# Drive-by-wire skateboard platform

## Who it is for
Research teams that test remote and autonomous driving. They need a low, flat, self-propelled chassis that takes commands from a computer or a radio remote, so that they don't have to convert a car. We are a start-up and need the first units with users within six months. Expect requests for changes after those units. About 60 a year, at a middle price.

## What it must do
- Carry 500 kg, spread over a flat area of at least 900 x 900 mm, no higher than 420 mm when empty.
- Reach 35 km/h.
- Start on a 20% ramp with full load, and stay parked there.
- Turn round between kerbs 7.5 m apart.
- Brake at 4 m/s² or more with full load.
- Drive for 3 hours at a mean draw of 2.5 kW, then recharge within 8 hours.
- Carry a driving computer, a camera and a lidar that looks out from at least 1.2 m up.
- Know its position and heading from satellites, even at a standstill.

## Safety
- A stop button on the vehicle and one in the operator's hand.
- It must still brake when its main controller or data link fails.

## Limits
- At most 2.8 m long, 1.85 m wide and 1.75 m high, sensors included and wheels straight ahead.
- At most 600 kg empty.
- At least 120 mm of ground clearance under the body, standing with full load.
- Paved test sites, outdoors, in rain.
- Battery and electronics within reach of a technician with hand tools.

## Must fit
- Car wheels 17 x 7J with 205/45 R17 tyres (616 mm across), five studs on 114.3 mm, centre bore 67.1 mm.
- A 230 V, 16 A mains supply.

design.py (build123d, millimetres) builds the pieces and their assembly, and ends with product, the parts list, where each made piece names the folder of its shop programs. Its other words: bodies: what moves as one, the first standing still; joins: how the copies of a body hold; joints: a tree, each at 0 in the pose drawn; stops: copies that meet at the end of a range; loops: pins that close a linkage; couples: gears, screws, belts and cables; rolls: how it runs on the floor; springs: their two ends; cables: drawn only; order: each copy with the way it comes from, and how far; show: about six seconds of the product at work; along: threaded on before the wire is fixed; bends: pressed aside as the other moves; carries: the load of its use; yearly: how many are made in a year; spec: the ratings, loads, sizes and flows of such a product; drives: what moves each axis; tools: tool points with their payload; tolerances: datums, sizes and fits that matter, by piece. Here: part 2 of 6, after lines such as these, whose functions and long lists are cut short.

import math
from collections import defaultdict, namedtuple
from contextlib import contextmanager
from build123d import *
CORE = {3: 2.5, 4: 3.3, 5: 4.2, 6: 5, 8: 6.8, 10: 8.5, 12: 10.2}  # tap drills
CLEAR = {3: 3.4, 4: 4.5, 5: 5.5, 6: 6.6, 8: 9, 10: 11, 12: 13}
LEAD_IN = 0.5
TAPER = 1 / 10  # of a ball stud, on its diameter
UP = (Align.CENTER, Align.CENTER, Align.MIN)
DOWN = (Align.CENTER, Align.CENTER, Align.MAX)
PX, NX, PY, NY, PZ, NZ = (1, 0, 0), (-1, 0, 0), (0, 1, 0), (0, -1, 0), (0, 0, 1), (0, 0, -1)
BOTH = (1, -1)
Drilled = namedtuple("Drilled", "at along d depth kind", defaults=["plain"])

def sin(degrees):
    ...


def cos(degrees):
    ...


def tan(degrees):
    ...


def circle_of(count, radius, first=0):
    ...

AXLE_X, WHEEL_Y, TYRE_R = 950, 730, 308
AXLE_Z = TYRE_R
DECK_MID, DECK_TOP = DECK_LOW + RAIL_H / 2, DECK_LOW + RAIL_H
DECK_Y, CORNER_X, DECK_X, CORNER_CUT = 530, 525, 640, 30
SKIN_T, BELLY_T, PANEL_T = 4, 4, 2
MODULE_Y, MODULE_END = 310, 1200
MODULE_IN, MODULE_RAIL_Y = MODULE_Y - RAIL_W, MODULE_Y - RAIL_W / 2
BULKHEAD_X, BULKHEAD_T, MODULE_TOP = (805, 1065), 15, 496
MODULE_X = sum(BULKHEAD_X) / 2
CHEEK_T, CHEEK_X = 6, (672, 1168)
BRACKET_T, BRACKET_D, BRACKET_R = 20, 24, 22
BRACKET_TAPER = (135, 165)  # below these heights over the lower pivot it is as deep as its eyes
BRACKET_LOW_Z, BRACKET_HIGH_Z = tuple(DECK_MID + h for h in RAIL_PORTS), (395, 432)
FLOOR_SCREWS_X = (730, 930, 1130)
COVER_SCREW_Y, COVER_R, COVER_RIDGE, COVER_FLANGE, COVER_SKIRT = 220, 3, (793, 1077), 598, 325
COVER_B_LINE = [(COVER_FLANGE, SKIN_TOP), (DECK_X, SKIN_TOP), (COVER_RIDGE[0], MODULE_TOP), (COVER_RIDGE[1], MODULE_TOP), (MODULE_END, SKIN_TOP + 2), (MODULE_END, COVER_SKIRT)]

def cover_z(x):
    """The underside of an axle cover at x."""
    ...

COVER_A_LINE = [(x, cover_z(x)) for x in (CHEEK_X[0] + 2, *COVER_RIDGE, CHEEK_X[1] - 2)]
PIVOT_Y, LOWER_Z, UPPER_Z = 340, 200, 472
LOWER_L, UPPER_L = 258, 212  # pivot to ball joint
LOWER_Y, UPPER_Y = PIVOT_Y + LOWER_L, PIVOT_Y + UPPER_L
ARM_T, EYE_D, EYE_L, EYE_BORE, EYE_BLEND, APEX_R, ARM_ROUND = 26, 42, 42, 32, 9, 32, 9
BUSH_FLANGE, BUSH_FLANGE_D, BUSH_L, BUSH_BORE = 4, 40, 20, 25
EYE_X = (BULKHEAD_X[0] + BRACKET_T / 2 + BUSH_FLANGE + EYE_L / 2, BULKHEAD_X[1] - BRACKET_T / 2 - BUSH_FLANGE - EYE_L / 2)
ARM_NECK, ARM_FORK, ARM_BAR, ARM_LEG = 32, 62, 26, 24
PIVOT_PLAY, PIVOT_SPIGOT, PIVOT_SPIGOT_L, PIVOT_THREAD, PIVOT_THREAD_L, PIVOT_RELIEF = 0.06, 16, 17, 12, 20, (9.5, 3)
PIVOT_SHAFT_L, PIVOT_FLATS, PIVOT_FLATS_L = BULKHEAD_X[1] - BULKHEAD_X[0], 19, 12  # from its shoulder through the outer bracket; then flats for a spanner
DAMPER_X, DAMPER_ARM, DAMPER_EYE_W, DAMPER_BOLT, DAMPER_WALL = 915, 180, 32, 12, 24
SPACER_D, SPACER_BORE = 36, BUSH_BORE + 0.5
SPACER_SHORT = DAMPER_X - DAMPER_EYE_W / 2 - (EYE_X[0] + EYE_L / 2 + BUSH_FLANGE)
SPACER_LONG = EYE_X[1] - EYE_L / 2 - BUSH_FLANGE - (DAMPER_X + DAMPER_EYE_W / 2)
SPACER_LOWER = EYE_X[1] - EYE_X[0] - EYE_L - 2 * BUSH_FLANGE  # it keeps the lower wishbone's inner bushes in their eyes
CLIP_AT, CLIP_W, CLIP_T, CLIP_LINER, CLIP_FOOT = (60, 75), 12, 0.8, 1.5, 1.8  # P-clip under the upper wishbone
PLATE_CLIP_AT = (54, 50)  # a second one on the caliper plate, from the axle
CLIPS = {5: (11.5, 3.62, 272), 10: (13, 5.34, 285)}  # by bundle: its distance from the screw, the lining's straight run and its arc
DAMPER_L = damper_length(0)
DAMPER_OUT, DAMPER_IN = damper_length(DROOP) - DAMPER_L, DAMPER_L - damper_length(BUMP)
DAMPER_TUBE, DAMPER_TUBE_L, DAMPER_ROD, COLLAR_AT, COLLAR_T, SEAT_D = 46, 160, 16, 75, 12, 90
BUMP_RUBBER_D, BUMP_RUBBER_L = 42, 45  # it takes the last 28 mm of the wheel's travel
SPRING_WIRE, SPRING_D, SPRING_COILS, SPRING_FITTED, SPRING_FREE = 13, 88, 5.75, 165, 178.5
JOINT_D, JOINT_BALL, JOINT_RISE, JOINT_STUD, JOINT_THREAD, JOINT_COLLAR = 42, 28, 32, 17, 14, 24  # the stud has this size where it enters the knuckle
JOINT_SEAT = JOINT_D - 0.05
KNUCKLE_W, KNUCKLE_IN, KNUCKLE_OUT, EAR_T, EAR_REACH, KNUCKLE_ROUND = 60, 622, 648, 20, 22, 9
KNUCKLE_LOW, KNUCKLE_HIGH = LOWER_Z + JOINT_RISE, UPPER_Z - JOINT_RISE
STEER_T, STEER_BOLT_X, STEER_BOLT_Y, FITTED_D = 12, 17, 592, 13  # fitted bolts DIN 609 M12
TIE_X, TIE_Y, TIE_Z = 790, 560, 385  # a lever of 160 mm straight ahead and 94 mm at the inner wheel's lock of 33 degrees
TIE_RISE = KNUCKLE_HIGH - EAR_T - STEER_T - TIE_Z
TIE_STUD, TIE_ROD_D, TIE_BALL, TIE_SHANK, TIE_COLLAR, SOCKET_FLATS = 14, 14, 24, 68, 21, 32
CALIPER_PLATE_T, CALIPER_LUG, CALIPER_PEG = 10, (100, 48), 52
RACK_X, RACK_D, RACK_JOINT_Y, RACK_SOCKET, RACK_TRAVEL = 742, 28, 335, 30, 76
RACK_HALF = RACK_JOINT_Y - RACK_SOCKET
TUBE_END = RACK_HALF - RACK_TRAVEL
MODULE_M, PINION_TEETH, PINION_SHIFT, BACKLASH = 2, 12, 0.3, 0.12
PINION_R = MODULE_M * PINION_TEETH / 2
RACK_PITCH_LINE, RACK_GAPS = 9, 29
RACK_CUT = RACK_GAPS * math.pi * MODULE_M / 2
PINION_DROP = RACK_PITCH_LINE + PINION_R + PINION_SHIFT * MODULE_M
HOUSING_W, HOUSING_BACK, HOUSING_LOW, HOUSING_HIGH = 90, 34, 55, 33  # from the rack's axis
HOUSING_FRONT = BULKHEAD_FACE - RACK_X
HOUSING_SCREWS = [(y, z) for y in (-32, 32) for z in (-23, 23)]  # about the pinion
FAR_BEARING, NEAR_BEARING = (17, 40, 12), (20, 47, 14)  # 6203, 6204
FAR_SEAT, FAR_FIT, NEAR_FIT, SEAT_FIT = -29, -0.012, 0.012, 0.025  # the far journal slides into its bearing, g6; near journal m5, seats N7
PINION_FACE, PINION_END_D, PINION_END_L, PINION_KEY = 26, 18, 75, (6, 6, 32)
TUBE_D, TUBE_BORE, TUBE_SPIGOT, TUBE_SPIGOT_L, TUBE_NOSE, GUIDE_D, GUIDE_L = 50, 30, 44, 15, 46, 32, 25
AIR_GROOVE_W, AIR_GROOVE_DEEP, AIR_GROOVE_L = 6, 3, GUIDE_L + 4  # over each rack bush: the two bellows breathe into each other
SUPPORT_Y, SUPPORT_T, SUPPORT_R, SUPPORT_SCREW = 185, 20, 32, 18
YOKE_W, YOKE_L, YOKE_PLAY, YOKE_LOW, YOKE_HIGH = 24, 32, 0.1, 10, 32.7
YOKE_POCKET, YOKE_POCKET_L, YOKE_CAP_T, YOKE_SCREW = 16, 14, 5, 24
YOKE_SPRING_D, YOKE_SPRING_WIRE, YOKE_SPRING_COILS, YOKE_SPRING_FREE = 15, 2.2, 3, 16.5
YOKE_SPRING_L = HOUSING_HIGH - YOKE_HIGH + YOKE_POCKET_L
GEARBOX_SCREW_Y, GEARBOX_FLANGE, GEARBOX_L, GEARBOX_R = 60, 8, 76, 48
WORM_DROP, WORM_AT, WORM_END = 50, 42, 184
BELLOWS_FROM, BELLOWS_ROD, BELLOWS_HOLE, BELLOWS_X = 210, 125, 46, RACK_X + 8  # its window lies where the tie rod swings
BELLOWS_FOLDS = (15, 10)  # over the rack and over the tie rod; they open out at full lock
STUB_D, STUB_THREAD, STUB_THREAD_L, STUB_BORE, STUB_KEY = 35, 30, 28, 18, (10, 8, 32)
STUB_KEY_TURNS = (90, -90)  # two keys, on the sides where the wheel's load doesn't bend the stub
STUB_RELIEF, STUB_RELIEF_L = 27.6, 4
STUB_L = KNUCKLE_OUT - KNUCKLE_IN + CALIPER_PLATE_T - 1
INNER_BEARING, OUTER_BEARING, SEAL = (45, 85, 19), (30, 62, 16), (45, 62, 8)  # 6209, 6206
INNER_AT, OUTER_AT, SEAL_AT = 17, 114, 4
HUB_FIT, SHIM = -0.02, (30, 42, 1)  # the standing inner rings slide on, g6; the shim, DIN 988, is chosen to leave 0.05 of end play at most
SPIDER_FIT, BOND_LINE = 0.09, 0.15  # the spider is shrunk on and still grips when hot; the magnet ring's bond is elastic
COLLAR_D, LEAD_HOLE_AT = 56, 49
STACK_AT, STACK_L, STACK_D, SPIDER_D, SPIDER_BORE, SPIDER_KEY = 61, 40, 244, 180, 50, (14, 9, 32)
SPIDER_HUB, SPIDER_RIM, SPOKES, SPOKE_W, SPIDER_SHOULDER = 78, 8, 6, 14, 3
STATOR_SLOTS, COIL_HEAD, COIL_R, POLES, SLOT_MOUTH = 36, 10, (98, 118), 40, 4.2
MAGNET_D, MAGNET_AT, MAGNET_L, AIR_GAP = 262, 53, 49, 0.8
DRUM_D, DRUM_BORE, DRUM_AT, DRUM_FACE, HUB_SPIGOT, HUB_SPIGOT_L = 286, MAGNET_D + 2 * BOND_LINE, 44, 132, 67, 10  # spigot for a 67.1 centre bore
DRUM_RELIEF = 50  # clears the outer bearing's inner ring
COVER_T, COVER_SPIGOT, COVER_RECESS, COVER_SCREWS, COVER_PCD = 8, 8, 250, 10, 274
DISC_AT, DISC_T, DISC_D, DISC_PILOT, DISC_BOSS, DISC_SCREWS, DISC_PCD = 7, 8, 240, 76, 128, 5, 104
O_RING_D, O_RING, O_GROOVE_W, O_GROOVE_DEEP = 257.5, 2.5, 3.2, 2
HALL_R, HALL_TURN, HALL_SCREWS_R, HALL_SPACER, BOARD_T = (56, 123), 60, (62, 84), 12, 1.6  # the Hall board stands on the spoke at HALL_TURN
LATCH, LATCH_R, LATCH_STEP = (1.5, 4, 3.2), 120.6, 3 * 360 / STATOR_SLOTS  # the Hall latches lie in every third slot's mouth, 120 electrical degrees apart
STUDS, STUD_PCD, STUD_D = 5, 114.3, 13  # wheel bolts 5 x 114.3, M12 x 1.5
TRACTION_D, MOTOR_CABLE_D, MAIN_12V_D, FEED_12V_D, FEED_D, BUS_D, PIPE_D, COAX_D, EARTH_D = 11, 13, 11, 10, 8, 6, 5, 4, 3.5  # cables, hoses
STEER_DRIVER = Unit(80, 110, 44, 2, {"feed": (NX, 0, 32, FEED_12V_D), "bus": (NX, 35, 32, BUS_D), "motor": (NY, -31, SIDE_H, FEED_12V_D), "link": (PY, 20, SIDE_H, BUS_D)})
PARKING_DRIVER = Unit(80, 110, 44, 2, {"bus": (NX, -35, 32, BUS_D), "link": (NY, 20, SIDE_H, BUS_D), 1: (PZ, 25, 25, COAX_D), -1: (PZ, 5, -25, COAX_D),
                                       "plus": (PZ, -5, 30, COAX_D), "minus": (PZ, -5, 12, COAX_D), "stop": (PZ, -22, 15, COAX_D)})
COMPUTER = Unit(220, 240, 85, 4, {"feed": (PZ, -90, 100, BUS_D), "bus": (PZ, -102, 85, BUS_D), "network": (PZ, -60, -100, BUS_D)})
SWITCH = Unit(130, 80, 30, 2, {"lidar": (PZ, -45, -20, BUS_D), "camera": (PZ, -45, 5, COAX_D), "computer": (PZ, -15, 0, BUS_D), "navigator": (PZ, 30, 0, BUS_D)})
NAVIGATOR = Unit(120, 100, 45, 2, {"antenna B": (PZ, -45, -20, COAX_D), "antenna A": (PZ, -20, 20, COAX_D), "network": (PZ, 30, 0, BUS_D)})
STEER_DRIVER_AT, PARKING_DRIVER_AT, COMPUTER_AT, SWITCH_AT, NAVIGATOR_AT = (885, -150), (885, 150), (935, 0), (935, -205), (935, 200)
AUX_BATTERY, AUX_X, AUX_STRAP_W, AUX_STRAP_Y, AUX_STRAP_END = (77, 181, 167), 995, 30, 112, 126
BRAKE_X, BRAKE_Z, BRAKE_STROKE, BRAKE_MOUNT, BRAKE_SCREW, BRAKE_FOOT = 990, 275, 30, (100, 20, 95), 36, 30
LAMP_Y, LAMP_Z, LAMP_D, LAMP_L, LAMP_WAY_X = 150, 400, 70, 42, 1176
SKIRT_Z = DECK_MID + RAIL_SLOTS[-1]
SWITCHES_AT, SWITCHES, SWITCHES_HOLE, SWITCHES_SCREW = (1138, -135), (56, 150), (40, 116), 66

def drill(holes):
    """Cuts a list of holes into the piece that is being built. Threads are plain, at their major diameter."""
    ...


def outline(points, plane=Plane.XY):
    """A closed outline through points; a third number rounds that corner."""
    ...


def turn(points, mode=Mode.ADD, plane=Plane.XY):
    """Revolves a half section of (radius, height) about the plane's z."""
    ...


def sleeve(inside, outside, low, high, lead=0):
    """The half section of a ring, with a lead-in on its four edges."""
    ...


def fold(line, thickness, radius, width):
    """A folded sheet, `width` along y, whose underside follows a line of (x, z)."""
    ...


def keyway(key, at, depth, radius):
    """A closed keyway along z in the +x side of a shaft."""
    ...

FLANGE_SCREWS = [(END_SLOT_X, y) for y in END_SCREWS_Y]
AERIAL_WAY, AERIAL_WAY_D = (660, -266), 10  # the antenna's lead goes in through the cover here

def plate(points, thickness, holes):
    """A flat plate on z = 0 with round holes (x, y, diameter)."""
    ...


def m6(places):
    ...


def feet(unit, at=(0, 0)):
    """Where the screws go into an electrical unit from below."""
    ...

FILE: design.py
def make_cheek():
    """Drawn about the module's middle and the rail's top."""
    top = [(x - MODULE_X, cover_z(x) - DECK_TOP - 1.5) for x in (CHEEK_X[1], COVER_RIDGE[1], COVER_RIDGE[0], CHEEK_X[0])]
    with BuildPart() as cheek:
        plate([(top[-1][0], 0), (top[0][0], 0), *top], CHEEK_T,
              [(BELLOWS_X - MODULE_X, TIE_Z - DECK_TOP, 2 * BELLOWS_HOLE - 2)] + [(x - MODULE_X, z - DECK_TOP, CLEAR[8]) for x in BULKHEAD_X for z in BRACKET_HIGH_Z])
    return cheek.part


# The pivot bracket's x points away from the rail, its y is the height above the lower pivot.
BRACKET_SPAN, BRACKET_OUT = UPPER_Z - LOWER_Z, PIVOT_Y - MODULE_Y
BRACKET_NOSE = BRACKET_OUT + BRACKET_R
BRACKET_HOLES = [Drilled((deep, z - LOWER_Z, 0), NX, CLEAR[8], deep) for deep, heights in ((BRACKET_NOSE, BRACKET_LOW_Z), (BRACKET_D, BRACKET_HIGH_Z)) for z in heights]


def bracket_eyes(bore):
    return [Drilled((BRACKET_OUT, y, BRACKET_T / 2), NZ, bore, BRACKET_T, "reamed") for y in (0, BRACKET_SPAN)]


def bracket_outline():
    nose, r = BRACKET_NOSE, BRACKET_R
    return outline([(0, -r, 3), (nose, -r, r), (nose, BRACKET_TAPER[0], 12), (BRACKET_D, BRACKET_TAPER[1], r), (BRACKET_D, BRACKET_SPAN - r, 5.5), (nose, BRACKET_SPAN - r, r),
                    (nose, BRACKET_SPAN + r, r), (0, BRACKET_SPAN + r, 3)])


def pivot_bracket(bore):
    with BuildPart() as bracket:
        extrude(bracket_outline(), amount=BRACKET_T / 2, both=True)
        for eye in bracket_eyes(bore):
            r, face = bore / 2, BRACKET_T / 2
            turn([(0, -face), (r + LEAD_IN, -face), (r, LEAD_IN - face), (r, face - LEAD_IN), (r + LEAD_IN, face), (0, face)], Mode.SUBTRACT, Plane(eye.at[:2]))
        drill(BRACKET_HOLES)
    return bracket.part


def make_pivot_bracket():
    """The outer one: it slides over both pivot shafts up to the bushes, and is screwed tight there."""
    return pivot_bracket(BUSH_BORE)


def make_inner_pivot_bracket():
    """The one toward the deck: it takes the spigots of the pivot shafts."""
    return pivot_bracket(PIVOT_SPIGOT)


FLOOR_SCREWS = [(x, s * MODULE_RAIL_Y) for s in BOTH for x in FLOOR_SCREWS_X]
AUX_SCREWS = [(AUX_X, s * AUX_STRAP_Y) for s in BOTH]
BRAKE_FEET = [(BRAKE_X + s * BRAKE_FOOT, 0) for s in BOTH]


def make_module_floor():
    with BuildPart() as floor:
        plate([(DECK_X + 1, -MODULE_Y + 1), (MODULE_END, -MODULE_Y + 1, 5), (MODULE_END, MODULE_Y - 1, 5), (DECK_X + 1, MODULE_Y - 1)], BELLY_T,
              m6(FLOOR_SCREWS + AUX_SCREWS + BRAKE_FEET + feet(STEER_DRIVER, STEER_DRIVER_AT) + feet(PARKING_DRIVER, PARKING_DRIVER_AT)))
    return floor.part


# Cut-outs of a folded sheet: (face, x or z on that face, y, diameter or (length, width)).
COVER_SCREWS_AT = [(x, s * COVER_SCREW_Y) for x in BULKHEAD_X for s in BOTH]
COVER_B_CUTS = [(0, x, y, CLEAR[6]) for x, y in FLANGE_SCREWS] + [(1, *AERIAL_WAY, AERIAL_WAY_D)] + [(2, x, y, CLEAR[6]) for x, y in COVER_SCREWS_AT]
COVER_B_CUTS += [(3, *SWITCHES_AT, SWITCHES_HOLE)] + [(3, SWITCHES_AT[0], SWITCHES_AT[1] + s * SWITCHES_SCREW, 2.8) for s in BOTH]
COVER_B_CUTS += [(4, SKIRT_Z, s * LAMP_Y, CLEAR[6]) for s in BOTH] + [(3, LAMP_WAY_X, s * LAMP_Y, AERIAL_WAY_D) for s in BOTH]
BOX_UNITS = [("Computer", COMPUTER, COMPUTER_AT), ("Network switch", SWITCH, SWITCH_AT), ("Satellite receiver", NAVIGATOR, NAVIGATOR_AT)]
BOX_WAY, BOX_WAY_D = (840, 165), 34
COVER_A_CUTS = [(1, x, y, CLEAR[6]) for x, y in COVER_SCREWS_AT + [foot for _, unit, at in BOX_UNITS for foot in feet(unit, at)]] + [(1, *BOX_WAY, BOX_WAY_D)]


def on_face(line, face, along):
    """The point of a folded sheet's face at that x (on an upright face, at that z), and the way that the face runs."""
    a, b = (Vector(p[0], 0, p[1]) for p in line[face:face + 2])
    share = (along - a.X) / (b.X - a.X) if abs(b.X - a.X) > 1e-6 else (along - a.Z) / (b.Z - a.Z)
    return a + (b - a) * share, (b - a).normalized()


def pierce(line, thickness, cuts):
    for face, along, y, size in cuts:
        point, way = on_face(line, face, along)
        with BuildSketch(Plane(point + (0, y, 0), x_dir=way, z_dir=way.cross(Vector(PY))), mode=Mode.PRIVATE) as cut:
            RectangleRounded(*size, 3) if isinstance(size, tuple) else Circle(size / 2)
        extrude(cut.sketch, amount=thickness, mode=Mode.SUBTRACT)


def make_front_cover():
    with BuildPart() as cover:
        fold(COVER_B_LINE, PANEL_T, COVER_R, 2 * MODULE_Y)
        pierce(COVER_B_LINE, PANEL_T, COVER_B_CUTS)
    return cover.part


def make_rear_cover():
    with BuildPart() as cover:
        fold(COVER_A_LINE, PANEL_T, COVER_R, 2 * MODULE_Y - 1)
        pierce(COVER_A_LINE, PANEL_T, COVER_A_CUTS)
    return cover.part


# ================================================================ suspension
# A wishbone lies in its xy plane: x along the pivot, 0 at the axle; y from the pivot to the ball joint. Turned over, it fits the other side.
ARM_EYES = tuple(x - AXLE_X for x in EYE_X)
ARM_EDGES = (ARM_EYES[0] - EYE_L / 2, ARM_EYES[0] + EYE_L / 2, ARM_EYES[1] - EYE_L / 2, ARM_EYES[1] + EYE_L / 2)
DAMPER_AT = DAMPER_X - AXLE_X
DAMPER_FLAT = DAMPER_AT - DAMPER_EYE_W / 2 - DAMPER_WALL


def arm_outline(length, left):
    """`left`: the corners of the deck-side edge, from the apex down."""
    a, b, c, d = ARM_EDGES
    back, r = -EYE_D / 2, ARM_ROUND
    return outline([(a, back), (b, back), (b, ARM_NECK, r), (b + 14, ARM_FORK, r), (c - 12, ARM_FORK, r), (c, ARM_NECK, r), (c, back), (d, back), (d, ARM_NECK, 30),
                    (APEX_R * 0.72, length + APEX_R, APEX_R * 0.9), (-APEX_R * 0.62, length + APEX_R, APEX_R * 0.9), *left, (a, ARM_NECK, 30)])


def upper_plan():
    foot = ARM_FORK + ARM_BAR
    with BuildSketch() as plan:
        add(arm_outline(UPPER_L, []))
        add(outline([(-78, foot, ARM_ROUND), (56, foot, ARM_ROUND), (0, UPPER_L - ARM_LEG, 14)]), mode=Mode.SUBTRACT)
    return plan.face()


def lower_plan():
    foot, half = ARM_FORK + ARM_BAR, DAMPER_EYE_W / 2 + 0.1
    with BuildSketch() as plan:
        add(arm_outline(LOWER_L, [(DAMPER_FLAT, DAMPER_ARM + 24, 20), (DAMPER_FLAT, DAMPER_ARM - 22, 20)]))
        with Locations((DAMPER_AT, DAMPER_ARM - 10)):
            RectangleRounded(2 * half, 66, ARM_ROUND, mode=Mode.SUBTRACT)
        add(outline([(-72, foot, ARM_ROUND), (56, foot, ARM_ROUND), (46, foot + 28, ARM_ROUND), (-58, foot + 28, ARM_ROUND)]), mode=Mode.SUBTRACT)
    return plan.face()


def wishbone(plan, length):
    with BuildSketch(Plane.YZ, mode=Mode.PRIVATE) as side:
        Circle(EYE_D / 2)
        Rectangle(length + 2 * APEX_R, ARM_T, align=(Align.MIN, Align.CENTER))
        fillet([v for v in side.vertices() if 0 < v.X < EYE_D and abs(v.Y) > 1], EYE_BLEND)
    extrude(side.sketch, amount=2 * ARM_EDGES[3], both=True)
    extrude(plan, amount=EYE_D, both=True, mode=Mode.INTERSECT)
    seat, face = JOINT_SEAT / 2, ARM_T / 2
    turn([(0, -face), (seat + LEAD_IN, -face), (seat, LEAD_IN - face), (seat, face - LEAD_IN), (seat + LEAD_IN, face), (0, face)], Mode.SUBTRACT, Plane((0, length, 0)))
    drill([Drilled((ARM_EDGES[0], 0, 0), PX, EYE_BORE, ARM_EDGES[3] - ARM_EDGES[0])])


CLIP_CORE = [Drilled((*CLIP_AT, ARM_T / 2), NZ, CORE[5], ARM_T)]
UPPER_ARM_HOLES = [Drilled((*CLIP_AT, s * ARM_T / 2), (0, 0, -s), 5, 10, "port") for s in BOTH]


def make_upper_wishbone():
    with BuildPart() as arm:
        wishbone(upper_plan(), UPPER_L)
        drill(CLIP_CORE + UPPER_ARM_HOLES)
    return arm.part


LOWER_ARM_HOLES = [Drilled((DAMPER_FLAT, DAMPER_ARM, 0), PX, DAMPER_BOLT + 0.1, DAMPER_WALL), Drilled((DAMPER_AT + DAMPER_EYE_W / 2 + 0.1, DAMPER_ARM, 0), PX, DAMPER_BOLT, 28, "tapped")]


def make_lower_wishbone():
    with BuildPart() as arm:
        wishbone(lower_plan(), LOWER_L)
        drill(LOWER_ARM_HOLES)
    return arm.part


def make_short_spacer():
    with BuildPart() as spacer:
        turn(sleeve(SPACER_BORE, SPACER_D, 0, SPACER_SHORT, LEAD_IN))
    return spacer.part


def make_long_spacer():
    with BuildPart() as spacer:
        turn(sleeve(SPACER_BORE, SPACER_D, 0, SPACER_LONG, LEAD_IN))
    return spacer.part


def make_lower_spacer():
    with BuildPart() as spacer:
        turn(sleeve(SPACER_BORE, SPACER_D, 0, SPACER_LOWER, LEAD_IN))
    return spacer.part


PIVOT_START, PIVOT_END = -PIVOT_SPIGOT_L - PIVOT_THREAD_L, PIVOT_SHAFT_L + PIVOT_FLATS_L


def pivot_section():
    """0 is its shoulder."""
    t, spigot, r = PIVOT_THREAD / 2, PIVOT_SPIGOT / 2 - 0.01, (BUSH_BORE - PIVOT_PLAY) / 2
    return [(0, PIVOT_START), (t - 1, PIVOT_START), (t, PIVOT_START + 1), (t, -PIVOT_SPIGOT_L), (spigot - LEAD_IN, -PIVOT_SPIGOT_L), (spigot, LEAD_IN - PIVOT_SPIGOT_L), (spigot, 0),
            (r - LEAD_IN, 0), (r, LEAD_IN), (r, PIVOT_END - 1), (r - 1, PIVOT_END), (0, PIVOT_END)]


def make_pivot_shaft():
    """Solid; its nut draws the shoulder against the inner bracket. Bushes, spacers and the damper's eye turn on it."""
    with BuildPart() as shaft:
        turn(pivot_section())
        turn(sleeve(PIVOT_RELIEF[0], PIVOT_THREAD + 1, -PIVOT_SPIGOT_L - PIVOT_RELIEF[1], -PIVOT_SPIGOT_L), Mode.SUBTRACT)
        with Locations(*[(s * (PIVOT_FLATS + BUSH_BORE) / 2, 0, PIVOT_END) for s in BOTH]):
            Box(BUSH_BORE, BUSH_BORE, PIVOT_FLATS_L - 1, align=DOWN, mode=Mode.SUBTRACT)
    return shaft.part


def clip_band(d):
    """Its lower leg lies on z = 0 with the screw toward +x; the bundle runs along y."""
    screw, r, bend = CLIPS[d][0], (d + CLIP_T) / 2 + CLIP_LINER, 1.5 + CLIP_T / 2
    end, middle, upper = screw + CLIP_W / 2, r + CLIP_T / 2, CLIP_FOOT - CLIP_T / 2
    fall = math.degrees(math.asin((middle - upper - bend) / (r + bend)))
    knee = (r + bend) * cos(fall)
    with BuildPart() as band:
        with BuildLine(Plane.XZ) as path:
            Line((end, CLIP_T / 2), (0, CLIP_T / 2))
            CenterArc((0, middle), r, -90, -270 - fall)
            CenterArc((knee, upper + bend), bend, 180 - fall, 90 + fall)
            Line((knee, upper), (end, upper))
        with BuildSketch(Plane((end, 0, CLIP_T / 2), x_dir=PY, z_dir=NX)):
            Rectangle(CLIP_W, CLIP_T)
        sweep(path=path.line)
        drill([Drilled((screw, 0, 0), PZ, 5.3, CLIP_FOOT)])
        fillet(band.edges().filter_by(Axis.Z).group_by(Axis.X)[-1], 0.4 * CLIP_W)
    return band.part


def clip_lining(d):
    _, run, arc = CLIPS[d]
    with BuildPart() as lining:
        with BuildSketch(Plane.YZ) as channel:
            with Locations((0, CLIP_LINER / 2)):
                Rectangle(CLIP_W + 2.4, 2 * CLIP_T + CLIP_LINER)
            with Locations((0, CLIP_T / 2)):
                Rectangle(CLIP_W + 0.1, CLIP_T + 0.1, mode=Mode.SUBTRACT)
            with Locations((0, -0.5)):
                Rectangle(CLIP_W - 4, 1.2, mode=Mode.SUBTRACT)
        extrude(amount=run)
        revolve(channel.sketch, Axis((0, 0, d / 2 + CLIP_LINER + CLIP_T), PY), arc)
        split(bisect_by=Plane.XY)
    return lining.part


def make_pivot_bush():
    r = BUSH_BORE / 2
    with BuildPart() as bush:
        turn([(r, -BUSH_L), (EYE_BORE / 2 - 1, -BUSH_L), (EYE_BORE / 2, 1 - BUSH_L), (EYE_BORE / 2, 0), (BUSH_FLANGE_D / 2, 0), (BUSH_FLANGE_D / 2, BUSH_FLANGE - 0.05), (r, BUSH_FLANGE - 0.05)])
    return bush.part


def ball_stud(ball, neck, collar, rise, shank, grip, screw):
    """Ball at the origin. Its taper has the size `shank` at `rise` and ends short of `grip`, so that the nut draws it tight; the collar stays clear."""
    taper = lambda z: ((shank - TAPER * z) / 2, rise + z)
    Sphere(ball / 2)
    turn([(0, 0), (neck / 2, 0), (neck / 2, rise - 7), (collar / 2, rise - 3), (collar / 2, rise - 1), taper(-1), taper(grip - 2),
          (screw / 2, rise + grip - 1), (screw / 2, rise + grip + screw + 5), (screw / 2 - 1, rise + grip + screw + 6), (0, rise + grip + screw + 6)])


def make_ball_joint_housing():
    r, low = JOINT_D / 2, -ARM_T / 2
    with BuildPart() as housing:
        turn([(0, low - 5), (r - 4, low - 5), (r, low - 3), (r + 3, low - 3), (r + 3, low), (r, low), (r, 9), (r - 1, 10), (14, 10), (10, 7.5), (0, 7.5)])
        Sphere(JOINT_BALL / 2 + 0.03, mode=Mode.SUBTRACT)
    return housing.part


def boot(foot, wide, top, neck):
    """Seals a ball joint from its housing's face up to the stud's collar."""
    with BuildPart() as part:
        middle = (foot + top) / 2
        turn([(wide - 2, foot), (wide, foot), (wide + 1.5, middle + 2, 8), (neck + 1.5, top), (neck, top), (neck, top - 2), (wide - 0.3, middle + 1.5, 4)])
    return part.part


def make_ball_joint_stud():
    with BuildPart() as stud:
        ball_stud(JOINT_BALL, 13, JOINT_COLLAR, JOINT_RISE, JOINT_STUD, EAR_T, JOINT_THREAD)
    return stud.part


# The knuckle's z is the axle, 0 at its outer face; its x points up, its y along the vehicle. It fits all four corners.
KNUCKLE_T = KNUCKLE_OUT - KNUCKLE_IN
KNUCKLE_TAPERS = [Drilled((KNUCKLE_LOW - AXLE_Z, 0, LOWER_Y - KNUCKLE_OUT), PX, JOINT_STUD, EAR_T, "taper"), Drilled((KNUCKLE_HIGH - AXLE_Z, 0, UPPER_Y - KNUCKLE_OUT), NX, JOINT_STUD, EAR_T, "taper")]
KNUCKLE_HOLES = [Drilled((KNUCKLE_HIGH - AXLE_Z, s * STEER_BOLT_X, STEER_BOLT_Y - KNUCKLE_OUT), NX, FITTED_D, EAR_T, "reamed") for s in BOTH]
KNUCKLE_HOLES += [Drilled((CALIPER_PEG, 0, 0), NZ, 10, KNUCKLE_T, "through")]
HUB_KEYWAY = 3.3


def knuckle_outline():
    low, high, r = KNUCKLE_LOW - AXLE_Z, KNUCKLE_HIGH - AXLE_Z, KNUCKLE_ROUND
    lower, upper = LOWER_Y - EAR_REACH - KNUCKLE_OUT, UPPER_Y - EAR_REACH - KNUCKLE_OUT
    return outline([(low, 0, 12), (high, 0, 25), (high, upper, 3), (high - EAR_T, upper, 3), (high - EAR_T, -KNUCKLE_T, r), (low + EAR_T, -KNUCKLE_T, r), (low + EAR_T, lower, 3), (low, lower, 3)], Plane.XZ)


def make_knuckle():
    with BuildPart() as knuckle:
        extrude(knuckle_outline(), amount=KNUCKLE_W / 2, both=True)
        turn([(0, 0), (STUB_D / 2 + 1, 0), (STUB_D / 2, -1), (STUB_D / 2, -KNUCKLE_T), (0, -KNUCKLE_T)], Mode.SUBTRACT)
        Box(STUB_KEY[0], STUB_D + 2 * HUB_KEYWAY, KNUCKLE_T, align=DOWN, mode=Mode.SUBTRACT)
        drill(KNUCKLE_TAPERS + KNUCKLE_HOLES)
    return knuckle.part


# The steering arm is drawn about its ball stud. Its two fitted bolts take the steering force in shear.
STEER_ROOT = (AXLE_X - TIE_X, STEER_BOLT_Y - TIE_Y)
STEER_TAPER = Drilled((0, 0, 0), PZ, TIE_STUD, STEER_T, "taper")
STEER_HOLES = [Drilled((STEER_ROOT[0] + s * STEER_BOLT_X, STEER_ROOT[1], STEER_T), NZ, FITTED_D, STEER_T, "reamed") for s in BOTH]


def steering_arm_outline():
    x, y = STEER_ROOT
    return outline([(-18, -18, 17), (x - 48, -14, 20), (x - 20, y - 23, 20), (x + 34, y - 23, 8), (x + 34, y + 20, 8), (x - 50, y + 20, 30), (-18, 15, 14)])


def make_steering_arm():
    with BuildPart() as arm:
        extrude(steering_arm_outline(), amount=STEER_T)
        drill([STEER_TAPER, *STEER_HOLES])
    return arm.part


def make_mirrored_steering_arm():
    with BuildPart() as arm:
        add(mirror(make_steering_arm(), Plane.XZ, mode=Mode.PRIVATE))
    return arm.part


PLATE_CLIP_HOLE = Drilled((*PLATE_CLIP_AT, CALIPER_PLATE_T), NZ, 5, CALIPER_PLATE_T, "through")


def caliper_plate_blank():
    x, y = CALIPER_LUG
    with BuildSketch() as blank:
        add(outline([(-32, -30, 16), (30, -30, 20), (x - 20, -y - 16, 20), (x + 16, -y - 16, 14), (x + 16, -y + 16, 14), (x - 18, -y + 18, 12), (x - 18, y - 18, 12), (x + 16, y - 16, 14), (x + 16, y + 16, 14),
                     (20, CALIPER_PEG + 16, 20), (-32, CALIPER_PEG + 16, 20)]))
        Circle((STUB_D + 0.5) / 2, mode=Mode.SUBTRACT)
        RectangleRounded(STUB_D + 2 * HUB_KEYWAY + 1, STUB_KEY[0] + 0.3, 0.5, mode=Mode.SUBTRACT)  # the stub's keys clock it
        with Locations((0, CALIPER_PEG), (x, y), (x, -y)):
            Circle(CLEAR[10] / 2, mode=Mode.SUBTRACT)
    return blank.face()


def make_caliper_plate():
    with BuildPart() as carrier:
        extrude(caliper_plate_blank(), amount=CALIPER_PLATE_T, dir=PZ)
        drill([PLATE_CLIP_HOLE])
    return carrier.part


# The coil-over hangs from its top eye at the origin, along -z; its eyes' axes are x.
PISTON_AT, PISTON_T = 120, 14
SPRING_TOP = COLLAR_AT + COLLAR_T
SPRING_LOW = SPRING_TOP + SPRING_FITTED
ROD_SHOULDER = SPRING_LOW - 22


def make_damper_body():
    """The bushes in both eyes are part of the bought damper and are drawn as one with it."""
    r, room = DAMPER_TUBE / 2, DAMPER_TUBE / 2 - 3
    top, low = PISTON_AT - DAMPER_IN, PISTON_AT + PISTON_T + DAMPER_OUT
    with BuildPart() as body:
        turn([(0, -13), (13, -13), (13, -22), (r, -30), (r, -DAMPER_TUBE_L), (DAMPER_ROD / 2 + 0.04, -DAMPER_TUBE_L), (DAMPER_ROD / 2 + 0.04, -low), (room, -low), (room, -top), (0, -top)])
        Cylinder(BUSH_BORE / 2 + 5, DAMPER_EYE_W - 6, rotation=(0, 90, 0))  # the spring's collar passes over it
        Cylinder(BUSH_BORE / 2 + 3, DAMPER_EYE_W - 0.4, rotation=(0, 90, 0))
        Cylinder(BUSH_BORE / 2, DAMPER_EYE_W, rotation=(0, 90, 0), mode=Mode.SUBTRACT)
    return body.part


def make_damper_rod():
    r, piston = DAMPER_ROD / 2, DAMPER_TUBE / 2 - 3.04
    with BuildPart() as rod:
        turn([(0, -PISTON_AT), (piston, -PISTON_AT), (piston, -PISTON_AT - PISTON_T), (r, -PISTON_AT - PISTON_T), (r, -ROD_SHOULDER), (BUMP_RUBBER_D / 2, -ROD_SHOULDER), (24, 8 - SPRING_LOW), (30, 8 - SPRING_LOW),
              (30, -SPRING_LOW), (SEAT_D / 2, -SPRING_LOW), (SEAT_D / 2, -5 - SPRING_LOW), (11, -16 - SPRING_LOW), (11, 10 - DAMPER_L), (0, 10 - DAMPER_L)])
        with Locations((0, 0, -DAMPER_L)):
            Cylinder(15, DAMPER_EYE_W - 8, rotation=(0, 90, 0))
            Cylinder(10, DAMPER_EYE_W + 0.1, rotation=(0, 90, 0))
            Cylinder(DAMPER_BOLT / 2 + 0.05, DAMPER_EYE_W + 1, rotation=(0, 90, 0), mode=Mode.SUBTRACT)
    return rod.part

def make_bump_rubber():
    """It stands on the rod's shoulder, at z = 0; its two waists fold first."""
    r, h = BUMP_RUBBER_D / 2, BUMP_RUBBER_L
    with BuildPart() as rubber:
        turn([(DAMPER_ROD / 2, 0), (r, 0), (r, 0.25 * h, 3), (r - 5, 0.35 * h, 2), (r - 1, 0.5 * h, 3), (r - 7, 0.68 * h, 2), (r - 4, 0.82 * h, 3), (r - 7, h), (DAMPER_ROD / 2, h)])
    return rubber.part


def make_spring_collar():
    with BuildPart() as collar:
        turn([(DAMPER_TUBE / 2, -COLLAR_AT), (SEAT_D / 2 - 6, -COLLAR_AT), (SEAT_D / 2, -COLLAR_AT - 6), (SEAT_D / 2, -SPRING_TOP), (30, -SPRING_TOP), (30, -SPRING_TOP - 6), (DAMPER_TUBE / 2, -SPRING_TOP - 6)])
    return collar.part


def make_coil_spring():
    with BuildPart() as spring:
        turn(sleeve(SPRING_D - 2 * SPRING_WIRE, SPRING_D, 0, SPRING_FITTED))
    return spring.part


# ================================================================ steering gear
# Housing, rack and tubes are drawn about the rack's middle. Housing and rack: x away from the deck, y along the rack, z up; tubes: z along the rack.
RACK_WAY = RACK_D + 1
HOUSING_HOLES = [Drilled((HOUSING_FRONT, y, z - PINION_DROP), NX, 8, 18, "tapped") for y, z in HOUSING_SCREWS]
HOUSING_HOLES += [Drilled((0, s * YOKE_SCREW, HOUSING_HIGH), NZ, 5, 13, "tapped") for s in BOTH]


def yoke_plan(play=0):
    with BuildSketch(mode=Mode.PRIVATE) as plan:
        SlotOverall(YOKE_L - play, YOKE_W - play, rotation=90)
    return plan.face()


def make_pinion_housing():
    with BuildPart() as housing:
        with Locations((-HOUSING_BACK, 0, -HOUSING_LOW)):
            Box(HOUSING_BACK + HOUSING_FRONT, HOUSING_W, HOUSING_LOW + HOUSING_HIGH, align=(Align.MIN, Align.CENTER, Align.MIN))
        near, far, seat = (NEAR_BEARING[1] - SEAT_FIT) / 2, (FAR_BEARING[1] - SEAT_FIT) / 2, HOUSING_FRONT - NEAR_BEARING[2]
        turn([(0, FAR_SEAT - 2), (far - 5, FAR_SEAT - 2), (far - 5, FAR_SEAT), (far, FAR_SEAT), (far, seat), (near, seat), (near, HOUSING_FRONT - LEAD_IN), (near + LEAD_IN, HOUSING_FRONT), (0, HOUSING_FRONT)],
             Mode.SUBTRACT, Plane((0, 0, -PINION_DROP), z_dir=PX))
        for s in BOTH:
            r, face = TUBE_SPIGOT / 2, HOUSING_W / 2
            turn([(0, 0), (RACK_WAY / 2, 0), (RACK_WAY / 2, face - TUBE_SPIGOT_L - 0.5), (r, face - TUBE_SPIGOT_L - 0.5), (r, face - LEAD_IN), (r + LEAD_IN, face), (0, face)], Mode.SUBTRACT, Plane((0, 0, 0), z_dir=(0, s, 0)))
        extrude(yoke_plan(), amount=HOUSING_HIGH, mode=Mode.SUBTRACT)
        drill(HOUSING_HOLES)
    return housing.part


RACK_HOLES = [Drilled((0, s * RACK_HALF, 0), (0, -s, 0), 16, 24) for s in BOTH]  # M16 x 1.5 for the inner ball joints
RACK_CORE, RACK_CORE_L = 14.5, 30
RACK_FLAT = RACK_PITCH_LINE + MODULE_M


def make_rack():
    step = math.pi * MODULE_M
    half = step / 4 + BACKLASH / 4
    with BuildPart() as rack:
        turn([(0, -RACK_HALF), (RACK_D / 2 - 1, -RACK_HALF), (RACK_D / 2, 1 - RACK_HALF), (RACK_D / 2, RACK_HALF - 1), (RACK_D / 2 - 1, RACK_HALF), (0, RACK_HALF)], plane=Plane((0, 0, 0), z_dir=PY))
        with Locations((0, 0, -RACK_FLAT)):
            Box(RACK_D, 2 * RACK_CUT + 4, RACK_D, align=DOWN, mode=Mode.SUBTRACT)
        root, tip = half - 1.25 * MODULE_M * tan(20), half + 1.5 * MODULE_M * tan(20)
        low, high = -RACK_PITCH_LINE - 1.5 * MODULE_M, -RACK_PITCH_LINE + 1.25 * MODULE_M
        gaps = [outline([(y - tip, low), (y + tip, low), (y + root, high), (y - root, high)], Plane.YZ) for y in ((k - RACK_GAPS // 2) * step for k in range(RACK_GAPS))]
        extrude(gaps, amount=RACK_D, both=True, mode=Mode.SUBTRACT)
        drill(RACK_HOLES + [Drilled(hole.at, hole.along, RACK_CORE, RACK_CORE_L) for hole in RACK_HOLES])
    return rack.part


# The pinion's z is 0 at the rack and points to the gearbox; its x points up.
PINION_TIP = PINION_R + MODULE_M * (1 + PINION_SHIFT)
PINION_ROOT = PINION_R - MODULE_M * (1.25 - PINION_SHIFT)
PINION_END = HOUSING_FRONT + PINION_END_L
PINION_KEY_AT, PINION_KEY_DEEP = PINION_END - 25, 3.5


def pinion_section(over=0):
    """The turned blank; `over` is the stock on the journals."""
    far, near, end, neck = (FAR_BEARING[0] + FAR_FIT) / 2 + over, (NEAR_BEARING[0] + NEAR_FIT) / 2 + over, PINION_END_D / 2 - 0.01 + over, 10
    a, b, face = FAR_SEAT + FAR_BEARING[2], HOUSING_FRONT - NEAR_BEARING[2] - 0.2, PINION_FACE / 2
    return [(0, FAR_SEAT), (far - LEAD_IN, FAR_SEAT), (far, FAR_SEAT + LEAD_IN), (far, a), (neck, a), (neck, -face), (PINION_TIP, -face), (PINION_TIP, face), (neck, face), (neck, b - 10), (12.5, b - 10), (12.5, b),
            (near, b), (near, HOUSING_FRONT), (end, HOUSING_FRONT + 1), (end, PINION_END - 1), (end - 1, PINION_END), (0, PINION_END)]


def pinion_gap():
    """One gap between two involute flanks, centred on +x."""
    base = PINION_R * cos(20)
    half = (math.pi / 2 - 2 * PINION_SHIFT * tan(20) + BACKLASH / 2 / MODULE_M) / PINION_TEETH - (tan(20) - math.radians(20))
    radii = [base + (PINION_TIP + 0.3 - base) * (k / 6) ** 1.5 for k in range(7)]
    flank = [(r, half + math.sqrt((r / base) ** 2 - 1) - math.acos(base / r)) for r in radii]
    sides = [[Vector(r * math.cos(a), s * r * math.sin(a)) for r, a in flank] for s in BOTH]
    roots = [Vector(PINION_ROOT * math.cos(half), s * PINION_ROOT * math.sin(half)) for s in BOTH]
    corners = [sides[0][-1], Vector(PINION_TIP + 2, 0), sides[1][-1]], [sides[1][0], roots[1], roots[0], sides[0][0]]
    return Face(Wire([Edge.make_spline(side) for side in sides] + [Edge.make_line(a, b) for run in corners for a, b in zip(run, run[1:])]))


def make_pinion():
    with BuildPart() as pinion:
        turn(pinion_section())
        extrude([pinion_gap().rotate(Axis.Z, (k + 0.5) * 360 / PINION_TEETH) for k in range(PINION_TEETH)], amount=PINION_FACE / 2, both=True, mode=Mode.SUBTRACT)
        extrude(keyway(PINION_KEY, PINION_KEY_AT, PINION_KEY_DEEP, PINION_END_D / 2), amount=PINION_END_D, mode=Mode.SUBTRACT)
    return pinion.part


TUBE_FROM = HOUSING_W / 2 - TUBE_SPIGOT_L
PRESS = 0.04


def tube_section():
    spigot, nose, r, guide, bore = (TUBE_SPIGOT + PRESS) / 2, TUBE_NOSE / 2 - 0.02, TUBE_D / 2, GUIDE_D / 2, TUBE_BORE / 2
    return [(bore, TUBE_FROM), (spigot - 1, TUBE_FROM), (spigot, TUBE_FROM + 1), (spigot, HOUSING_W / 2), (r, HOUSING_W / 2), (r, SUPPORT_Y), (nose, SUPPORT_Y), (nose, TUBE_END - 1), (nose - 1, TUBE_END),
            (guide + LEAD_IN, TUBE_END), (guide, TUBE_END - LEAD_IN), (guide, TUBE_END - GUIDE_L - 1), (bore, TUBE_END - GUIDE_L - 1)]


def make_rack_tube():
    with BuildPart() as tube:
        turn(tube_section())
        with BuildSketch(Plane.XY.offset(TUBE_END)):
            with Locations((GUIDE_D / 2 + AIR_GROOVE_DEEP - AIR_GROOVE_W, 0)):
                SlotOverall(2 * AIR_GROOVE_W, AIR_GROOVE_W)
        extrude(amount=-AIR_GROOVE_L, mode=Mode.SUBTRACT)
    return tube.part


def make_rack_bush():
    with BuildPart() as bush:
        turn(sleeve(RACK_D + 0.06, GUIDE_D, 0, GUIDE_L, 0.4))
    return bush.part


SUPPORT_HOLES = [Drilled((HOUSING_FRONT, s * SUPPORT_SCREW, SUPPORT_T / 2), NX, 8, 18, "tapped") for s in BOTH]


def support_outline():
    return outline([(-SUPPORT_R, -SUPPORT_R, SUPPORT_R), (HOUSING_FRONT, -SUPPORT_R, 2), (HOUSING_FRONT, SUPPORT_R, 2), (-SUPPORT_R, SUPPORT_R, SUPPORT_R)])


def make_rack_support():
    with BuildPart() as support:
        extrude(support_outline(), amount=SUPPORT_T)
        drill(SUPPORT_HOLES + [Drilled((0, 0, 0), PZ, TUBE_NOSE, SUPPORT_T)])
    return support.part


YOKE_HOLES = [Drilled((0, 0, YOKE_HIGH), NZ, YOKE_POCKET, YOKE_POCKET_L)]
SADDLE_D = RACK_D + 0.04


def make_rack_yoke():
    with BuildPart() as yoke:
        extrude(Pos(0, 0, YOKE_LOW) * yoke_plan(YOKE_PLAY), amount=YOKE_HIGH - YOKE_LOW)
        Cylinder(SADDLE_D / 2, 2 * YOKE_L, rotation=(90, 0, 0), mode=Mode.SUBTRACT)
        drill(YOKE_HOLES)
    return yoke.part


def make_yoke_spring():
    with BuildPart() as spring:
        turn(sleeve(YOKE_SPRING_D - 2 * YOKE_SPRING_WIRE, YOKE_SPRING_D, 0, YOKE_SPRING_L))
    return spring.part


def make_yoke_cap():
    w, l = YOKE_W / 2 + 4, YOKE_SCREW + 9
    with BuildPart() as cap:
        plate([(-w, -l, 6), (w, -l, 6), (w, l, 6), (-w, l, 6)], YOKE_CAP_T, [(0, s * YOKE_SCREW, CLEAR[5]) for s in BOTH])
    return cap.part


def make_steering_gearbox():
    """Worm gearbox with its motor and angle sensor; z along the output, x up."""
    with BuildPart() as case:
        with BuildSketch():
            SlotOverall(2 * GEARBOX_SCREW_Y + 28, 28, rotation=90)
        extrude(amount=GEARBOX_FLANGE)
        turn([(0, 0), (GEARBOX_R, 0), (GEARBOX_R, GEARBOX_L - 8), (GEARBOX_R - 8, GEARBOX_L), (24, GEARBOX_L), (24, GEARBOX_L + 16), (0, GEARBOX_L + 16)])
        turn([(0, -52), (24, -52), (27, -48), (27, 52), (37, 56), (37, 66), (35, 66), (35, 176), (28, WORM_END), (0, WORM_END)], plane=Plane((-WORM_DROP, 0, WORM_AT), z_dir=PY))
        drill([Drilled((0, 0, 0), PZ, 35.1, GEARBOX_L - 6)] + [Drilled((0, s * GEARBOX_SCREW_Y, 0), PZ, CLEAR[10], GEARBOX_FLANGE) for s in BOTH])
    return case.part


def make_steering_gearbox_output():
    with BuildPart() as output:
        deep = PINION_END_L - BULKHEAD_T
        turn([(PINION_END_D / 2, 0.5), (17.5, 0.5), (17.5, GEARBOX_L - 6.1), (0, GEARBOX_L - 6.1), (0, deep), (PINION_END_D / 2, deep)])
        Box(PINION_END_D / 2 + 2.8, PINION_KEY[0], deep, align=(Align.MIN, Align.CENTER, Align.MIN), mode=Mode.SUBTRACT)
    return output.part


TIE_RUN = Vector(TIE_X - RACK_X, TIE_Y - RACK_JOINT_Y, 0)
TIE_L, TIE_SLANT = TIE_RUN.length, math.degrees(math.atan2(TIE_RUN.X, TIE_RUN.Y))


def make_inner_joint_socket():
    with BuildPart() as socket:
        turn([(0, -RACK_SOCKET - 20), (7, -RACK_SOCKET - 20), (8, -RACK_SOCKET - 19), (8, -RACK_SOCKET), (19, -RACK_SOCKET), (19, -2), (15.5, 7), (10, 5), (0, 5)])
        with Locations(*[(s * SOCKET_FLATS, 0, 4 - RACK_SOCKET) for s in BOTH]):
            Box(SOCKET_FLATS, SOCKET_FLATS, 14, align=UP, mode=Mode.SUBTRACT)
        Sphere(TIE_BALL / 2 + 0.03, mode=Mode.SUBTRACT)
    return socket.part


def make_tie_rod():
    end = TIE_L - TIE_SHANK + 28
    with BuildPart() as rod:
        Sphere(TIE_BALL / 2)
        turn([(0, 0), (5.5, 0), (5.5, 22), (TIE_ROD_D / 2, 30), (TIE_ROD_D / 2, end - 1), (TIE_ROD_D / 2 - 1, end), (0, end)])
    return rod.part


def make_tie_rod_end():
    """Its stud stands along z, its tapped shank lies along -x."""
    with BuildPart() as end:
        turn([(0, -16), (13, -16), (18, -11), (18, 7), (13, 8), (9, 6.5), (0, 6.5)])
        turn([(0, 12), (7, 12), (7, 20), (10.5, 30), (10.5, TIE_SHANK), (TIE_ROD_D / 2, TIE_SHANK), (TIE_ROD_D / 2, TIE_SHANK - 34), (0, TIE_SHANK - 34)], plane=Plane((0, 0, 0), z_dir=NX))
        Sphere(TIE_BALL / 2 + 0.03, mode=Mode.SUBTRACT)
    return end.part


def make_tie_rod_stud():
    with BuildPart() as stud:
        ball_stud(TIE_BALL, 11, TIE_COLLAR, TIE_RISE, TIE_STUD, STEER_T, 12)
    return stud.part


def make_rack_bellows():
    """Drawn about the inner ball joint: z along the rack, then bent toward +x along the tie rod."""
    wall, cuff, r = 2.2, TUBE_NOSE / 2, 22  # the wall at the cuffs; the flanks of the folds are thinner
    start = BELLOWS_FROM - RACK_JOINT_Y
    rack_flanks, rod_flanks = (2 * folds for folds in BELLOWS_FOLDS)
    straight = [(cuff, start), (cuff, start + 16)] + [(r + 6 * (k % 2), start + 24 + (-32 - start) * k / rack_flanks) for k in range(rack_flanks + 1)] + [(r, 0)]
    bent = [(r, 0)] + [(r - 12.5 * k / rod_flanks + 4 * (k % 2), 10 + 85 * k / rod_flanks) for k in range(rod_flanks + 1)] + [(TIE_ROD_D / 2, BELLOWS_ROD - 14), (TIE_ROD_D / 2, BELLOWS_ROD)]
    along_rod = Plane((0, 0, 0), x_dir=(cos(TIE_SLANT), 0, -sin(TIE_SLANT)), z_dir=(sin(TIE_SLANT), 0, cos(TIE_SLANT)))
    with BuildPart() as bellows:
        for more, mode in ((wall, Mode.ADD), (0, Mode.SUBTRACT)):
            Sphere(r + more + 0.6, mode=mode)
            for line, plane in ((straight, Plane.XY), (bent, along_rod)):
                turn([(0, line[0][1]), *[(x + more, z) for x, z in line], (0, line[-1][1])], mode, plane)
    return bellows.part


# ================================================================ hub motor: z is the axle, 0 at the knuckle's outer face
STUB_END = -STUB_L - STUB_THREAD_L
STUB_KEY_AT, STUB_KEY_DEEP, SPIDER_KEY_DEEP, SPIDER_KEYWAY = -STUB_L / 2, 5, 5.5, 3.8
STACK_TOP, SHAFT_END = STACK_AT + STACK_L, OUTER_AT + OUTER_BEARING[2]
STUB_BORE_END = LEAD_HOLE_AT + STUB_BORE / 2


def shaft_section():
    t, stub, inner, collar, seat, outer = (d / 2 for d in (STUB_THREAD, STUB_D - 0.02, INNER_BEARING[0] + HUB_FIT, COLLAR_D, SPIDER_BORE + SPIDER_FIT, OUTER_BEARING[0] + HUB_FIT))
    shoulder, bore = INNER_AT + INNER_BEARING[2], STUB_BORE / 2
    return [(bore, STUB_END), (t - 1, STUB_END), (t, STUB_END + 1), (t, -STUB_L), (stub - 1, -STUB_L), (stub, 1 - STUB_L), (stub, 0), (inner - 0.8, 0), (inner, 2), (inner, shoulder), (collar, shoulder), (collar, STACK_AT),
            (seat, STACK_AT), (seat, STACK_TOP - 1), (seat - 1, STACK_TOP), (outer + 4, STACK_TOP), (outer + 4, OUTER_AT - SHIM[2]), (outer, OUTER_AT - SHIM[2]), (outer, SHAFT_END - 1), (outer - 1, SHAFT_END), (0, SHAFT_END),
            (0, STUB_BORE_END), (bore, STUB_BORE_END)]


def make_motor_shaft():
    with BuildPart() as shaft:
        turn(shaft_section())
        turn(sleeve(STUB_RELIEF, STUB_THREAD + 1, -STUB_L - STUB_RELIEF_L, -STUB_L), Mode.SUBTRACT)
        for angle in STUB_KEY_TURNS:
            extrude(keyway(STUB_KEY, STUB_KEY_AT, STUB_KEY_DEEP, STUB_D / 2).rotate(Axis.Z, angle), amount=STUB_D, mode=Mode.SUBTRACT)
        extrude(keyway(SPIDER_KEY, STACK_AT + STACK_L / 2, SPIDER_KEY_DEEP, SPIDER_BORE / 2), amount=STUB_D, mode=Mode.SUBTRACT)
        drill([Drilled((COLLAR_D / 2, 0, LEAD_HOLE_AT), NX, STUB_BORE - 1, COLLAR_D / 2)])
    return shaft.part


def spider_windows():
    with BuildSketch() as windows:
        Circle(SPIDER_D / 2 - SPIDER_RIM)
        Circle(SPIDER_HUB / 2, mode=Mode.SUBTRACT)
        for k in range(SPOKES // 2):
            Rectangle(SPIDER_D, SPOKE_W, rotation=k * 360 / SPOKES, mode=Mode.SUBTRACT)
        fillet(windows.vertices(), 9)
    return windows.faces()


SPIDER_L = STACK_L + SPIDER_SHOULDER
SPIDER_HOLES = [Drilled((r * cos(HALL_TURN), r * sin(HALL_TURN), 0), PZ, 3, 8, "tapped") for r in HALL_SCREWS_R]


def spider_section():
    """The stack stops on its shoulder."""
    hub, rim, top = SPIDER_BORE / 2, SPIDER_D / 2 - 0.03, SPIDER_D / 2 + SPIDER_SHOULDER
    return [(hub + LEAD_IN, 0), (rim - LEAD_IN, 0), (rim, LEAD_IN), (rim, STACK_L), (top, STACK_L), (top, SPIDER_L), (hub + LEAD_IN, SPIDER_L), (hub, SPIDER_L - LEAD_IN), (hub, LEAD_IN)]


def make_stator_spider():
    with BuildPart() as spider:
        turn(spider_section())
        extrude(spider_windows(), amount=SPIDER_L, dir=PZ, mode=Mode.SUBTRACT)
        Box(SPIDER_BORE / 2 + SPIDER_KEYWAY, SPIDER_KEY[0], SPIDER_L, align=(Align.MIN, Align.CENTER, Align.MIN), mode=Mode.SUBTRACT)
        drill(SPIDER_HOLES)
    return spider.part


TOOTH_W = 8


def make_stator_stack():
    with BuildPart() as stack:
        with BuildSketch():
            Circle(STACK_D / 2)
            Circle(COIL_R[1] + 1, mode=Mode.SUBTRACT)
            with PolarLocations(STACK_D / 2, STATOR_SLOTS, 180 / STATOR_SLOTS):
                Rectangle(10, SLOT_MOUTH, mode=Mode.SUBTRACT)
            with PolarLocations(sum(COIL_R) / 2, STATOR_SLOTS):
                Rectangle(COIL_R[1] - COIL_R[0] + 4, TOOTH_W)
            Circle(COIL_R[0] - 1)
            Circle(SPIDER_D / 2, mode=Mode.SUBTRACT)
        extrude(amount=STACK_L)
    return stack.part


def make_stator_winding():
    """A coil round each tooth, joined by the ring of their connections."""
    with BuildPart() as coil:
        with BuildSketch(Plane((COIL_R[0], 0, STACK_L / 2), x_dir=PY, z_dir=PX)):
            RectangleRounded(TOOTH_W + 8, STACK_L + 2 * COIL_HEAD, 6)
            Rectangle(TOOTH_W, STACK_L, mode=Mode.SUBTRACT)
        extrude(amount=COIL_R[1] - COIL_R[0])
    with BuildPart() as winding:
        with PolarLocations(0, STATOR_SLOTS):
            add(coil.part)
        turn(sleeve(2 * COIL_R[0] - 6, 2 * COIL_R[0] + 4, 2 - COIL_HEAD, -3))
    return winding.part


def make_magnet_ring():
    with BuildPart() as ring:
        with BuildSketch():
            Circle(MAGNET_D / 2)
            Circle(STACK_D / 2 + AIR_GAP, mode=Mode.SUBTRACT)
            with PolarLocations(STACK_D / 2 + AIR_GAP, POLES):
                Rectangle(6, 1.5, mode=Mode.SUBTRACT)
        extrude(amount=MAGNET_L)
    return ring.part


DRUM_HOLES = [Drilled((x, y, DRUM_AT), PZ, 6, 15, "tapped") for x, y in circle_of(COVER_SCREWS, COVER_PCD / 2)]
DRUM_HOLES += [Drilled((x, y, DRUM_FACE), NZ, STUD_D, DRUM_FACE - OUTER_AT, "reamed") for x, y in circle_of(STUDS, STUD_PCD / 2)]


def drum_section():
    r, bore, seat, spigot, step, end = DRUM_D / 2, DRUM_BORE / 2, (OUTER_BEARING[1] - SEAT_FIT) / 2, HUB_SPIGOT / 2, MAGNET_AT + MAGNET_L, DRUM_FACE + HUB_SPIGOT_L
    return [(bore + 1, DRUM_AT), (r - LEAD_IN, DRUM_AT), (r, DRUM_AT + LEAD_IN), (r, DRUM_FACE - 16), (r - 8, DRUM_FACE - 8), (78, DRUM_FACE - 3), (75, DRUM_FACE), (spigot, DRUM_FACE), (spigot, end - 1), (spigot - 1, end), (0, end),
            (0, SHAFT_END + 3), (DRUM_RELIEF / 2, SHAFT_END + 3), (DRUM_RELIEF / 2, SHAFT_END), (seat, SHAFT_END), (seat, OUTER_AT + 1), (seat + 1, OUTER_AT), (bore - 6, OUTER_AT), (bore - 3, OUTER_AT - 3), (bore - 3, step), (bore, step), (bore, DRUM_AT + 2)]


def make_motor_drum():
    with BuildPart() as drum:
        turn(drum_section())
        drill(DRUM_HOLES)
    return drum.part


DISC_FACE, COVER_FACE, O_RING_AT = DISC_AT + DISC_T, DRUM_AT - COVER_T, DRUM_AT + 4.4
MOTOR_COVER_HOLES = [Drilled((x, y, COVER_FACE), PZ, CLEAR[6], COVER_T) for x, y in circle_of(COVER_SCREWS, COVER_PCD / 2)]
MOTOR_COVER_HOLES += [Drilled((x, y, DISC_FACE), PZ, 8, 15, "tapped") for x, y in circle_of(DISC_SCREWS, DISC_PCD / 2)]
# Jacking screws in these threads lower the drum against the magnets' pull, while three guide studs in its screw holes keep it off the stator; they also draw it off.
MOTOR_COVER_HOLES += [Drilled((x, y, COVER_FACE), PZ, 6, COVER_T, "through") for x, y in circle_of(COVER_SCREWS // 2, COVER_PCD / 2, 180 / COVER_SCREWS)]


def motor_cover_section(groove=True):
    seal, pilot, boss, r, spigot, seat, top = SEAL[1] / 2, DISC_PILOT / 2 - 0.03, DISC_BOSS / 2, DRUM_D / 2, DRUM_BORE / 2 - 0.04, (INNER_BEARING[1] - SEAT_FIT) / 2, DRUM_AT + COVER_SPIGOT
    a, b = O_RING_AT - O_GROOVE_W / 2, O_RING_AT + O_GROOVE_W / 2
    cut = [(spigot, a), (spigot - O_GROOVE_DEEP, a), (spigot - O_GROOVE_DEEP, b), (spigot, b)] if groove else []
    return [(seal + LEAD_IN, SEAL_AT - 1), (pilot - 1, SEAL_AT - 1), (pilot, SEAL_AT), (pilot, DISC_FACE), (boss, DISC_FACE), (boss, COVER_FACE - 6), (boss + 6, COVER_FACE), (r - LEAD_IN, COVER_FACE), (r, COVER_FACE + LEAD_IN),
            (r, DRUM_AT), (spigot, DRUM_AT), *cut, (spigot, top - LEAD_IN), (spigot - LEAD_IN, top), (COVER_RECESS / 2, top), (COVER_RECESS / 2, DRUM_AT), (seat + 1, DRUM_AT), (seat, DRUM_AT - 1), (seat, INNER_AT),
            (seal, INNER_AT), (seal, SEAL_AT - 1 + LEAD_IN)]


def make_motor_cover():
    with BuildPart() as cover:
        turn(motor_cover_section())
        drill(MOTOR_COVER_HOLES)
    return cover.part


def make_cover_o_ring():
    with BuildPart() as ring:
        Torus((O_RING_D + O_RING) / 2, O_RING / 2)
    return ring.part


def make_shaft_seal():
    r, out, w = SEAL[0] / 2, SEAL[1] / 2, SEAL[2]
    with BuildPart() as seal:
        turn([(r + 1.8, 0), (out - 0.6, 0), (out, 0.8), (out, w), (out - 2.2, w), (out - 2.2, 2.2), (r + 2.6, 2.2), (r + 2.6, w - 0.5), (r + 1.8, w - 0.5), (r, 0.72 * w), (r + 1.6, 2.2)])
    return seal.part


def make_cable_seal():
    """Closes the shaft's mouth round the motor cable and grips it; its flange lies on z = 0."""
    r, cable = STUB_BORE / 2 + 0.4, MOTOR_CABLE_D / 2
    with BuildPart() as seal:
        turn([(cable, 2), (r + 2, 2, 1), (r + 2, 0), (r, 0), (r, -9), (r - 1, -10), (cable, -10)])
    return seal.part


def hall_outline():
    """A fan, drawn about the motor's axis."""
    inner, outer, half = *HALL_R, LATCH_STEP + 3
    polar = lambda r, angle: (r * cos(angle), r * sin(angle))
    with BuildSketch() as fan:
        add(outline([(inner, -20), polar(outer - 16, -half), polar(2 * outer, -half), polar(2 * outer, half), polar(outer - 16, half), (inner, 20)]))
        Circle(outer, mode=Mode.INTERSECT)
        fillet(fan.vertices(), 2)
    return fan.face()


def make_hall_board():
    """Its parts face the stator."""
    with BuildPart() as board:
        extrude(hall_outline(), amount=BOARD_T, dir=PZ)
        drill([Drilled((r, 0, 0), PZ, 3.2, BOARD_T) for r in HALL_SCREWS_R])
    return board.part
